# Stud-mounted track roller for guide-rail carriages

**Who needs it, and why**
- Builders of packaging and assembly machines guide each carriage along a steel rail with four small wheels.
- They want a wheel with its own bearing and mounting stud that is bolted on and never greased again.

**What it must fit**
- Carriage: steel plate with a 12 H7 hole, its centre 19.5 mm from the rail's running face.
- Carriage's fasteners: 2.5 mm lock washer and M12 × 1.25 nut behind the plate, tightened to 45 N·m. The nut is 10.8 mm high on a 5 mm plate, or 6 mm high on plates up to 8 mm.
- Rail: hardened, with a flat running face 10 mm wide. This lies 4 to 14 mm in front of the plate, give or take 0.5 mm.
- Room: 22 mm in front of the plate's front face and 22 mm behind that face. No tool fits around the wheel's rim, so the stud is held from the front.
- Turning parts stay at least 1 mm clear of the plate.

**Targets**
- Working load: 1 kN anywhere across the rail's face, with 200 N of side drag.
- Shock at standstill: 4 kN on the middle of the rail's face, without denting the bearing.
- Speed: up to 1.5 m/s.
- Life: 20,000 km with 1 kN on the middle of the rail's face.
- Looseness square to the rail's face: 0.03 mm at most.
- Drag at the rim, unloaded: 1.5 N at most.
- Mass: 160 g at most.
- Indoors, -10 to 80 °C, with dust and oil mist.

**Business**
- 50,000 a year, at a factory cost of €5 or less.
- We are a bearing works with presswork, plastics and rubber moulding, machining, cold forming, heat treatment, grinding, surface treatment and assembly. Outside suppliers offer castings, forgings, sintered parts, bar, strip, rolling elements, springs and fasteners.

**Design reasoning**

## What the rail does to the wheel

The hole sits 19.5 mm from the rail, so the tread is 39 mm in diameter. At 1.5 m/s it turns at 1.5 / 0.0195 = 77 rad/s, about 735 rpm.

The working load can land on the far edge of the rail's face, 14.5 mm from the plate. Side drag adds a moment at the tread's radius. Together they put 1000 × 14.5 + 200 × 19.5 = 18,400 N·mm on the mounting. The shock acts up to 9.5 mm out and gives 4000 × 9.5 = 38,000 N·mm. The mounting is sized for the shock, and the bearing must also resist tilting.

## The wheel is the bearing's outer ring

A plain bush is cheapest. On a 15 mm journal it slides at 0.58 m/s, and with a friction of 0.1 it makes 0.1 × 1000 × 0.58 = 58 W of heat. That is far too much for a wheel this small, greased once.

Two bought 15 × 32 × 9 mm ball bearings in a steel tyre would just fit. They bring four bearing rings plus the tyre, and two more fits. The €5 aim decides against them: a thick outer ring that serves as the wheel needs only two ground rings in all.

Needle rollers carry more, but need extra thrust faces for the side drag. Balls in deep grooves take it both ways.

## Two rows against tilting

With one row, a load at the rail's edge tips the wheel. Two rows 6.1 mm apart resist it. The tread's middle is 9.35 mm from the plate, so the load can act 5.85 mm off centre. The nearer row then takes 1000 × (0.5 + 5.85 / 6.1) = 1,460 N, and side drag adds 3,900 / 6.1 = 640 N.

Each row has eight 5.953 mm balls, a stock 15/64 inch size, on a 25.3 mm pitch circle. By the standard formula, the static rating of the set is about 13.2 × 16 × 5.953² = 7.5 kN, or 3.7 kN a row. That covers the 2.1 kN.

The shock sets the inner grooves. With the rail at the end of its tolerance, its middle is 0.85 mm off the tread's and the nearer row takes 4000 × (0.5 + 0.85 / 6.1) = 2,560 N. A ring resting on a line flexes, so one ball may carry nearly all of this. The usual limit against dents is 4,200 MPa. In an inner groove of 3.1 mm radius, 0.52 of the ball, that ball would reach about 4,370 MPa. The inner grooves are therefore 3.05 mm. The ball then presses on an ellipse with half-axes of 1.98 and 0.1565 mm, and the peak is 1.5 × 2560 / (π × 1.98 × 0.1565) = 3,940 MPa. The outer grooves curve round the balls and stay at 3.1 mm.

The balls enter through the crescent that opens when the rings are pushed together on one side. Eight balls side by side span 190 degrees between the first and last centres, so the outer ring is sprung slightly oval to centre the inner one. A ninth would make it 218 degrees, too far for that method.

The outer ring is 16.3 mm wide. Its cylindrical tread, about 12.9 mm wide, covers the rail's face at both ends of its position tolerance. A 20 mm ring would space the rows better, but at about 7 g per millimetre of roller it would reach 163 g and stand out of the 22 mm space.

## A low stud through a long inner ring

A standard M12 cap screw has a head 12 mm high. On the 17.5 mm inner ring it would reach 29.5 mm from the plate. The stud therefore has its own head, 2.5 mm high, and the roller ends 20 mm out. A hexagon socket for a 6 mm key lets the fitter hold it from the front.

The inner ring stands 1.2 mm out at the rear, which keeps the wheel off the plate without a loose spacer. The stud's 15 mm seat stops short of the plate, so the nut clamps the ring and not the stud's shoulder. The clamp force is about 45 / (0.2 × 0.012) = 18.8 kN. Over the 62.7 mm² under the head that is 300 MPa.

If the stud alone carried the shock, its 11.99 mm pilot would see 38,000 / 169 = 225 MPa of bending at the plate. The nut's pull adds 166 MPa. Chromium-molybdenum steel 42CrMo4 at 32 HRC takes this with about half its yield in hand.

The full thread starts 6.9 mm from the mounting face, under the washer on a 5 mm plate. The stud reaches 19.8 mm behind that face, enough for either nut.

## Play that the carriage cannot feel

Clearance across the balls is held to 0.009 mm at most. Tilt magnifies it at the rail's edge to 0.009 × 5.85 / 3.05 = 0.017 mm. The pressed-in stud swells the inner raceways by about 0.008 mm, so they are ground that much smaller. The balls are chosen after the stud is in.

## Keeping grease in and dust out

A metal shield has no drag but leaves a gap, and nobody will replace lost grease. Each end therefore gets a nitrile rubber seal on a 0.2 mm steel core. Its rim snaps into the outer ring. A thin lip, 0.15 mm a side smaller than the inner ring's land, rubs lightly, and a second lip runs 0.15 mm clear outside it. The stud's 18.5 mm head passes through the 20.2 mm lip, so the stud can go in first.

A nylon crown cage spaces each row. Its back ring is 0.3 mm from the seal's core.

## How each piece is made

- **Rings:** 100Cr6 bearing steel, forged, turned from both sides, hardened and ground. The seal grooves are open enough for an inside tool.
- **Stud:** cold headed with its socket, thread rolled, hardened, then ground on head, seat and pilot. Turned from 20 mm bar, over half the steel would be swarf.
- **Cages:** injection moulded PA6. Only every second pocket has hooks, so the tool needs four side slides and not eight.
- **Seal cores:** blanked, drawn, trimmed and pierced from DC01 strip, then phosphated so the rubber bonds.
- **Seals:** compression moulded on the cores. One seal serves both ends.

Balls and grease are bought. The nut and washer belong to the carriage.

## Order of assembly

1. Press the stud into the inner ring.
2. Gauge the raceways and choose the ball size.
3. Put the outer ring round the inner ring, push it to one side and feed in both rows.
4. Centre the rings, spread the balls and snap in a cage from each side.
5. Check the clearance, then inject the grease.
6. Press in the seals.

## Check against the brief

- **Plate, nuts and rail:** met. With the 10.8 mm nut, 1.5 mm of stud shows; with the 6 mm nut on an 8 mm plate, 3.3 mm.
- **Room:** met, 20.0 mm in front and 19.8 mm behind.
- **Holding from the front:** met, by the socket.
- **Clear of the plate:** met, 1.15 mm after end play.
- **Working load:** met, 2.1 kN on the worse row against 3.7 kN by the formula, or 3.1 kN if the ring flexes until one ball carries the whole row.
- **Shock:** met by calculation, and still to be tested. Even if one ball carries all of the nearer row's 2,560 N, it stays at 3,940 MPa against 4,200. Stress grows with the cube root of the load, so a row bears 2560 × (4200 / 3940)³ = 3,100 N. The roller is therefore rated at 6.2 kN, not 7.5 kN.
- **Speed:** to be tested, at 735 rpm.
- **Life:** to be tested. An estimated dynamic rating of 8 kN gives 8³ = 512 million turns, or about 63,000 km, with both rows loaded alike. The rail's middle can lie 0.85 mm off the tread's, which costs about a fifth of that.
- **Looseness:** met, 0.017 mm square to the rail's face. Along its axis the wheel can float by about 0.08 mm, which a flat rail does not feel.
- **Drag:** to be tested. The estimate is 16 N·mm for both seals, or 0.8 N at the rim. The close inner grooves may add some drag.
- **Mass:** met, about 137 g: outer ring 56, stud 44, inner ring 20, balls 14, the rest 3.
- **Temperature and dust:** to be tested.
- **Cost:** not costed. Two ground rings, stock balls, a headed stud and one seal for both ends serve it.

There are three weak spots. A rail that always loads the tread's edge cuts the estimated life below 5,000 km. The stud's press fit can be as light as 0.002 mm, so the ring also relies on the nut's clamping. A cage that floats outward comes within about 0.1 mm of the seal core, so its moulding gate is sunk in a recess.

design.py (build123d, millimetres) builds the pieces and their assembly, and ends with product, the parts list, where each made piece names the folder of its shop programs. Its other words: bodies: what moves as one, the first standing still; joins: how the copies of a body hold; joints: a tree, each at 0 in the pose drawn; couples: gears, screws, belts and cables; rolls: how it runs on the floor; order: each copy with the way it comes from, and how far; show: about six seconds of the product at work; stands: false if it is held, hung or bolted down; mounted: what a wall, door or bench holds; along: threaded on before the wire is fixed; planet: wheels on a carrier; part_of: the larger machine; carries: the load of its use; yearly: how many are made in a year; spec: the ratings, loads, sizes and flows of such a product; tolerances: datums, sizes and fits that matter, by piece.

FILE: design.py
"""Stud-type track roller: two rows of balls, two contact seals, M12 stud."""
from math import atan2, degrees, radians, tan

from build123d import *


# Balls and deep-groove raceways
BALL_D = 5.953  # 15/64 inch, grade 5
BALLS = 8  # in each row
PITCH_D = 25.3
ROW = 3.05  # from the middle of the ring to each row
RACE_R = 3.1  # outer grooves, 0.52 x ball
INNER_RACE_R = 3.05  # 0.512 x ball; the closer fit keeps the shock from denting the inner raceways
PLAY = 0.005  # radial clearance, class C2; the balls are matched to the raceways with the stud already pressed in
BORE_D, PRESS = 15, 0.01  # the inner ring's bore, and its mean interference on the stud's k5 seat
FIT_BAND = (-0.008, 0)  # on the bore, ISO 492 normal class; on the seat as drawn, within 0.001 of k5
SWELL = PRESS * BORE_D / (PITCH_D - BALL_D)  # the stud stretches the inner raceways by this; they are ground that much under
OUTER_RACE_D = PITCH_D + BALL_D + PLAY / 2
INNER_RACE_D = PITCH_D - BALL_D - PLAY / 2 - SWELL

# Outer ring
TREAD_D = 39
WIDTH = 16.3
FACE = WIDTH / 2
FACE_D = 33
BEVEL = 25  # degrees off the face; the same at the rear
BEVEL_Z = FACE - (TREAD_D - FACE_D) / 2 * tan(radians(BEVEL))
TREAD_BLEND = 0.5
MOUTH_D, MOUTH_EDGE = 31, 0.2
OUTER_SHOULDER_D = 29.1
GROOVE_D, GROOVE_W, GROOVE_Z = 31.5, 1, 6.4  # the seal groove's floor, and the shoulder on which the seal sits
WEDGE_Z = GROOVE_Z + GROOVE_W + (GROOVE_D - MOUTH_D) / 2  # a 45 degree outer wall wedges the seal onto the shoulder

# Inner ring
LAND_D = 20.5  # the seal lip slides here
LAND_Z = 6.2
INNER_SHOULDER_D = 21.5
INNER_WIDTH = 17.5  # it stands out at the rear and keeps the tread clear of the carriage
MOUNT_Z = FACE - INNER_WIDTH  # the face that bears on the carriage
BORE_CHAMFER = 0.6  # clears the stud's fillet
EDGE = 0.2

# Cage
CAGE_ID, CAGE_OD = 23.5, 28
CAGE_BACK, CAGE_TIP = 3.75, -1.4  # from the ball centres
POCKET_D = 6.1
HOOKED = BALLS // 2  # every second pocket has hooks, and is straight outside the pitch circle for its slide
NOTCH_W, NOTCH_FLOOR, NOTCH_FLARE = 1.6, 2.6, 4
DRAFT = 1
GATE_ANGLE = 31  # the gate lies over the root of a plain claw
RECESS_W, RECESS_DEPTH, RECESS_DRAFT = 2.2, 0.5, 30  # a recess keeps its vestige off the seal core

# Seal; the rear one is the same
SEAL_TOP = FACE - 0.05
SEAL_FACE_OD, SEAL_FACE_ID = 30.4, 22.5
DUST_D, DUST_Z = LAND_D + 0.3, SEAL_TOP - 0.2  # a dust lip, one step below the face, runs just clear of the land
RIM_D, RIM_W, LEAD_IN = GROOVE_D + 0.4, 0.9, 0.6  # drawn free; the groove's floor and outer wall both squeeze it
BULGE = 0.1  # that squeeze lifts the face's outer edge by this
LIP_D, LIP_Z, LIP_W = LAND_D - 0.3, 7, 0.25  # the sealing lip's tip, drawn free; the land bends it 0.15 outward
ROOT_D, ROOT_Z, ROOT_W, HEEL_D = 21.4, 6.5, 0.4, 22.8  # its root, and the heel that carries it
CORE_T, CORE_Z, CORE_EDGE_Z = 0.2, 7.1, 6.6  # steel core, its bare inner face and its turned edge
CORE_ID, CORE_OD, CORE_BEND = 23, 29.2, 0.4

# Stud
LENGTH = 39.8
HEAD_D, HEAD_H, HEAD_EDGE = 18.5, 2.5, 0.3
TOP = FACE + HEAD_H
TIP = TOP - LENGTH
SOCKET_AF, SINK_D = 6.08, 7.7  # ISO 4762 size 6 (6.02 to 6.14), for an ISO 2936 hexagon key
SOCKET_DEPTH = 6
SEAT_D, HEAD_FILLET = BORE_D + PRESS, 0.5
PILOT_D, PILOT_L = 11.99, 5  # 12 g6, for a 12 H7 hole in the carriage's plate
# ISO M12 x 1.25-6g, for a 2.5 lock washer and a thin nut on a 5 to 8 mm plate, or a full nut on 5 mm
THREAD_D, THREAD_PITCH = 12, 1.25
NECK_D = THREAD_D - 0.65 * THREAD_PITCH  # the rolled thread runs out on this, under the washer
TIP_CHAMFER, STEP_ANGLE = 0.8, 30
SETBACK = 0.5  # the seat's step ends short of the plate, so the nut clamps the inner ring
STEP_Z, PILOT_Z = MOUNT_Z + SETBACK, MOUNT_Z - PILOT_L
SEAT_Z = STEP_Z + (SEAT_D - PILOT_D) / 2 / tan(radians(STEP_ANGLE))
NECK_Z = PILOT_Z - (PILOT_D - NECK_D) / 2 / tan(radians(STEP_ANGLE))
THREAD_Z = NECK_Z - THREAD_PITCH


def corners(sketch, *points):
    """The corners of a section that lie at the given (radius, height) points."""
    return [sketch.vertices().sort_by_distance(point)[0] for point in points]


def make_outer_ring():
    with BuildPart() as ring:
        with BuildSketch(Plane.XZ) as section:
            Polygon((OUTER_SHOULDER_D / 2, 0), (TREAD_D / 2, 0), (TREAD_D / 2, BEVEL_Z), (FACE_D / 2, FACE),
                    (MOUTH_D / 2, FACE), (MOUTH_D / 2, WEDGE_Z), (GROOVE_D / 2, GROOVE_Z + GROOVE_W),
                    (GROOVE_D / 2, GROOVE_Z), (OUTER_SHOULDER_D / 2, GROOVE_Z), align=None)
            fillet(corners(section, (TREAD_D / 2, BEVEL_Z)), TREAD_BLEND)
            chamfer(corners(section, (MOUTH_D / 2, FACE)), MOUTH_EDGE)
            with Locations((OUTER_RACE_D / 2 - RACE_R, ROW)):
                Circle(RACE_R, mode=Mode.SUBTRACT)
            mirror(about=Plane.XZ)
        revolve(axis=Axis.Z)
    return ring.part


def make_inner_ring():
    step = (INNER_SHOULDER_D - LAND_D) / 2
    with BuildPart() as ring:
        with BuildSketch(Plane.XZ) as section:
            Polygon((BORE_D / 2, MOUNT_Z), (LAND_D / 2, MOUNT_Z), (LAND_D / 2, -LAND_Z), (INNER_SHOULDER_D / 2, step - LAND_Z),
                    (INNER_SHOULDER_D / 2, LAND_Z - step), (LAND_D / 2, LAND_Z), (LAND_D / 2, FACE), (BORE_D / 2, FACE), align=None)
            chamfer(corners(section, (BORE_D / 2, FACE), (BORE_D / 2, MOUNT_Z)), BORE_CHAMFER)
            chamfer(corners(section, (LAND_D / 2, FACE), (LAND_D / 2, MOUNT_Z)), EDGE)
            with Locations(*[(INNER_RACE_D / 2 + INNER_RACE_R, z) for z in (ROW, -ROW)]):
                Circle(INNER_RACE_R, mode=Mode.SUBTRACT)
        revolve(axis=Axis.Z)
    return ring.part


def make_ball():
    with BuildPart() as ball:
        Sphere(BALL_D / 2)
    return ball.part


def pocket_former(reach):
    """A ball pocket: half a sphere about the ball's centre, opening along +x."""
    radius = POCKET_D / 2
    with BuildPart() as former:
        with BuildSketch():
            with BuildLine():
                Polyline((-radius, 0), (reach, 0), (reach, radius + reach * tan(radians(DRAFT))), (0, radius))
                RadiusArc((0, radius), (-radius, 0), -radius)
            make_face()
        revolve(axis=Axis.X)
    return former.part


def recess_former():
    """The gate's recess, right across the back ring."""
    with BuildPart() as former:
        with BuildSketch():
            Rectangle(CAGE_OD - CAGE_ID, RECESS_W)
        extrude(amount=RECESS_DEPTH, taper=RECESS_DRAFT)
        fillet(former.edges().group_by(Axis.Z)[-1], RECESS_DEPTH / 2)
    return Rot(0, 0, GATE_ANGLE) * Pos(PITCH_D / 2, 0, CAGE_BACK) * Rot(180, 0, 0) * former.part


def make_cage():
    """Snap-in crown: a closed back ring with two springy claws at each ball."""
    lean = (CAGE_BACK - CAGE_TIP) * tan(radians(DRAFT))
    flare = (NOTCH_FLOOR - CAGE_TIP) * tan(radians(NOTCH_FLARE))
    pocket, recess = pocket_former(POCKET_D), recess_former()
    with BuildPart() as cage:
        with BuildSketch(Plane.XZ):
            Polygon((CAGE_ID / 2 + lean, CAGE_TIP), (CAGE_OD / 2 - lean, CAGE_TIP),
                    (CAGE_OD / 2, CAGE_BACK), (CAGE_ID / 2, CAGE_BACK), align=None)
        revolve(axis=Axis.Z)
        with PolarLocations(PITCH_D / 2, HOOKED):
            add(pocket, mode=Mode.SUBTRACT)
        with PolarLocations(PITCH_D / 2, BALLS - HOOKED, 360 / BALLS):
            add(pocket, rotation=(0, 90, 0), mode=Mode.SUBTRACT)  # open toward the claw tips
        with BuildSketch(*[Plane.YZ.rotated((0, 0, (k + 0.5) * 360 / BALLS)) for k in range(BALLS)]) as notch:
            Polygon((-NOTCH_W / 2 - flare, CAGE_TIP), (NOTCH_W / 2 + flare, CAGE_TIP),
                    (NOTCH_W / 2, NOTCH_FLOOR), (-NOTCH_W / 2, NOTCH_FLOOR), align=None)
            fillet(notch.vertices().group_by(Axis.Y)[-1], NOTCH_W / 3)
        extrude(amount=CAGE_OD, mode=Mode.SUBTRACT)
        add(recess, mode=Mode.SUBTRACT)
    return cage.part


def make_seal_core():
    """A flat ring whose edge is turned down to back the seal's rim."""
    with BuildPart() as core:
        with BuildSketch(Plane.XZ) as section:
            Polygon((CORE_ID / 2, CORE_Z), (CORE_OD / 2 - CORE_T, CORE_Z), (CORE_OD / 2 - CORE_T, CORE_EDGE_Z),
                    (CORE_OD / 2, CORE_EDGE_Z), (CORE_OD / 2, CORE_Z + CORE_T), (CORE_ID / 2, CORE_Z + CORE_T), align=None)
            fillet(corners(section, (CORE_OD / 2 - CORE_T, CORE_Z)), CORE_BEND)
            fillet(corners(section, (CORE_OD / 2, CORE_Z + CORE_T)), CORE_BEND + CORE_T)
        revolve(axis=Axis.Z)
    return core.part


def make_seal():
    with BuildPart() as seal:
        with BuildSketch(Plane.XZ) as section:
            Polygon((LIP_D / 2, LIP_Z), (ROOT_D / 2, ROOT_Z), (HEEL_D / 2, ROOT_Z), (CORE_ID / 2, CORE_Z),
                    (CORE_OD / 2 - CORE_T, CORE_Z), (CORE_OD / 2 - CORE_T, GROOVE_Z),
                    (RIM_D / 2, GROOVE_Z), (RIM_D / 2, GROOVE_Z + RIM_W), (SEAL_FACE_OD / 2, SEAL_TOP - BULGE),
                    (SEAL_FACE_ID / 2, SEAL_TOP), (SEAL_FACE_ID / 2, DUST_Z), (DUST_D / 2, DUST_Z), (DUST_D / 2, DUST_Z - LIP_W),
                    (ROOT_D / 2, DUST_Z - ROOT_W), (ROOT_D / 2, ROOT_Z + ROOT_W), (LIP_D / 2, LIP_Z + LIP_W), align=None)
            fillet(corners(section, (CORE_OD / 2 - CORE_T, CORE_Z)), CORE_BEND)
            chamfer(corners(section, (RIM_D / 2, GROOVE_Z)), LEAD_IN)
        revolve(axis=Axis.Z)
        add(make_seal_core(), mode=Mode.SUBTRACT)
    return seal.part


def make_stud():
    sink = (SINK_D - SOCKET_AF) / 2
    with BuildPart() as stud:
        with BuildSketch(Plane.XZ) as section:
            Polygon((0, TIP), (THREAD_D / 2, TIP), (THREAD_D / 2, THREAD_Z), (NECK_D / 2, THREAD_Z), (NECK_D / 2, NECK_Z),
                    (PILOT_D / 2, PILOT_Z), (PILOT_D / 2, STEP_Z), (SEAT_D / 2, SEAT_Z), (SEAT_D / 2, FACE),
                    (HEAD_D / 2, FACE), (HEAD_D / 2, TOP), (SINK_D / 2, TOP), (SOCKET_AF / 2 - sink, TOP - 2 * sink),
                    (0, TOP - 2 * sink), align=None)
            fillet(corners(section, (SEAT_D / 2, FACE)), HEAD_FILLET)
            fillet(corners(section, (HEAD_D / 2, TOP)), HEAD_EDGE)
            chamfer(corners(section, (THREAD_D / 2, TIP)), TIP_CHAMFER)
        revolve(axis=Axis.Z)
        with BuildSketch(Plane.XY.offset(TOP)):
            RegularPolygon(SOCKET_AF / 2, 6, major_radius=False)
        extrude(amount=-SOCKET_DEPTH, mode=Mode.SUBTRACT)
    return stud.part


# The roller stands on its tread with the head toward -y. The rear row is the front row turned over.
CENTRE, AXIS = (0, 0, TREAD_D / 2), (0, 1, 0)
FRONT = Location(CENTRE, (90, 0, 0))
REAR = FRONT * Rot(180, 0, 0) * Rot(0, 0, 180 / BALLS)
ROWS = [side * Pos(0, 0, ROW) for side in (FRONT, REAR)]
SEATS = dict(enumerate((row * place for row in ROWS for place in PolarLocations(PITCH_D / 2, BALLS)), 1))
CAGE_OF = {k: 1 if k <= BALLS else 2 for k in SEATS}
CAGE_RATIO = OUTER_RACE_D / (2 * PITCH_D)  # turns of a cage to one of the tread
BALL_RATIO = (1 - CAGE_RATIO) * OUTER_RACE_D / BALL_D  # turns of a ball in its pocket

if __name__ == "__main__":
    ball, cage, seal, core = make_ball(), make_cage(), make_seal(), make_seal_core()
    assembly = Compound(children=[
        FRONT * Rot(0, 0, 30) * make_stud(),  # Stud-1
        FRONT * make_inner_ring(),  # Inner ring-1
        FRONT * make_outer_ring(),  # Outer ring-1
        *[seat * ball for seat in SEATS.values()],  # Ball
        *[row * cage for row in ROWS],  # Cage
        *[side * core for side in (FRONT, REAR)],  # Seal core
        *[side * seal for side in (FRONT, REAR)],  # Seal
    ])


def ball_steps():
    """With the inner ring and its stud pushed down, each ball enters the gap at the top and is rolled round to its seat."""
    steps = []
    for k, seat in sorted(SEATS.items(), key=lambda item: item[1].position.Z):
        out = seat.position - Vector(CENTRE)
        angle = -degrees(atan2(out.X, out.Z))
        steps.append({"put": [f"Ball-{k}"], "turn": {"at": CENTRE, "axis": AXIS, "angle": angle},
                      "aside": {name: [0, 0, -3.5] for name in ("Inner ring-1", "Stud-1")},
                      "path": [[0, 0, -1.3], [0, 10 * out.Y, 0]]})
    return steps


product = {
    "name": "Stud-type ball track roller, 39 mm",
    "yearly": 50000,
    "part_of": "guide rail carriage",
    "pieces": {  # about 1 g of lithium grease lies between the seals and is not drawn
        "Outer ring": {"folder": "outer_ring", "material": "bearing steel 100Cr6", "finish": "polished steel"},
        "Inner ring": {"folder": "inner_ring", "material": "bearing steel 100Cr6", "finish": "steel"},
        "Ball": {"bought": f"BALL {BALL_D}"},
        "Cage": {"folder": "cage", "material": "PA6", "finish": "ivory plastic"},
        "Seal core": {"folder": "seal_core", "material": "steel DC01", "finish": "blackened steel"},  # phosphated
        "Seal": {"folder": "seal", "material": "rubber NBR", "finish": "black rubber"},
        "Stud": {"folder": "stud", "material": "alloy steel 42CrMo4", "finish": "steel"},
    },
    "tolerances": {
        name: {"datums": [[HEAD_D / 2 - EDGE, 0, FACE], [d / 2, 0, 0]], "features": [{"at": [d / 2, 0, 0], "size": FIT_BAND}]}
        for name, d in (("Inner ring", BORE_D), ("Stud", SEAT_D))
    },
    "bodies": {
        "stud": ["Stud-1", "Inner ring-1"],
        "tread": ["Outer ring-1", "Seal-1", "Seal-2", "Seal core-1", "Seal core-2"],
        **{f"cage {k}": [f"Cage-{k}"] for k in (1, 2)},
        **{f"ball {k}": [f"Ball-{k}"] for k in SEATS},
    },
    "joins": [
        ["Stud-1", "Inner ring-1", "press"],
        *[[f"Seal-{k}", f"Seal core-{k}", "overmould"] for k in (1, 2)],
        *[[f"Seal-{k}", "Outer ring-1", "snap"] for k in (1, 2)],
        # The hooks snap past every second ball; the balls then turn freely in their pockets
        *[[f"Cage-{CAGE_OF[k]}", f"Ball-{k}", "snap"] for k in SEATS if k % 2],
    ],
    "joints": [
        {"name": "tread", "type": "hinge", "on": "stud", "moves": "tread", "at": CENTRE, "axis": AXIS},
        # The balls roll between the raceways and carry all the load; the cages ride on them and only space them
        *[{"name": f"cage {k}", "type": "hinge", "on": "stud", "moves": f"cage {k}", "at": CENTRE, "axis": AXIS}
          for k in (1, 2)],
        *[{"name": f"ball {k}", "type": "hinge", "on": f"cage {CAGE_OF[k]}", "moves": f"ball {k}",
           "at": seat.position, "axis": AXIS} for k, seat in SEATS.items()],
    ],
    "couples": [
        *[{"follows": f"cage {k}", "drive": "tread", "ratio": CAGE_RATIO, "friction": True, "planet": True,
           "between": [f"Ball-{k * BALLS}", "Inner ring-1"]} for k in (1, 2)],
        *[{"follows": f"ball {k}", "drive": "tread", "ratio": BALL_RATIO, "friction": True, "planet": True,
           "between": [f"Ball-{k}", "Outer ring-1"]} for k in SEATS],
    ],
    "order": [
        {"put": ["Inner ring-1"]},
        {"put": ["Stud-1"], "from": [0, -1, 0], "travel": LENGTH},
        # The raceways of both rings are gauged now, and the ball size is chosen that gives the clearance
        {"put": ["Outer ring-1"], "from": [0, -1, 0], "travel": 20},
        # All balls go into the crescent first; the outer ring is then sprung 0.1 oval to centre the inner ring
        *ball_steps(),
        {"put": ["Cage-1"], "from": [0, -1, 0], "travel": 10},
        {"put": ["Cage-2"], "from": [0, 1, 0], "travel": 30},
        # The grease is injected before the seals go in; the rubber is moulded onto its core, not pushed on
        *[step for k, way in ((1, -1), (2, 1)) for step in (
            {"group": f"seal {k}", "steps": [{"put": [f"Seal core-{k}"]}, {"put": [f"Seal-{k}"], "from": [0, way, 0], "travel": 5}]},
            {"put": [f"@seal {k}"], "from": [0, way, 0], "travel": 25})],
    ],
    "rolls": {"along": [1, 0, 0], "wheels": [["tread", "Outer ring-1"]]},
    "show": [{"move": {"roll": 125}, "seconds": 3}, {"move": {"roll": 0}, "seconds": 3}],
    "stands": False,
    "mounted": ["Stud-1"],  # by the carriage's own nut and lock washer, at about 45 N m
    "carries": [{"on": ["Outer ring-1"], "newtons": 1000, "way": [0, 0, 1]}],  # working load
    "spec": {"size": [TREAD_D, LENGTH, TREAD_D], "mates": [["Stud-1", "M12x1.25"]],
             "loads": [{"on": "Outer ring-1", "newtons": 6200, "way": [0, 0, 1], "at": [0, 0, 0]}]},  # static rating
}
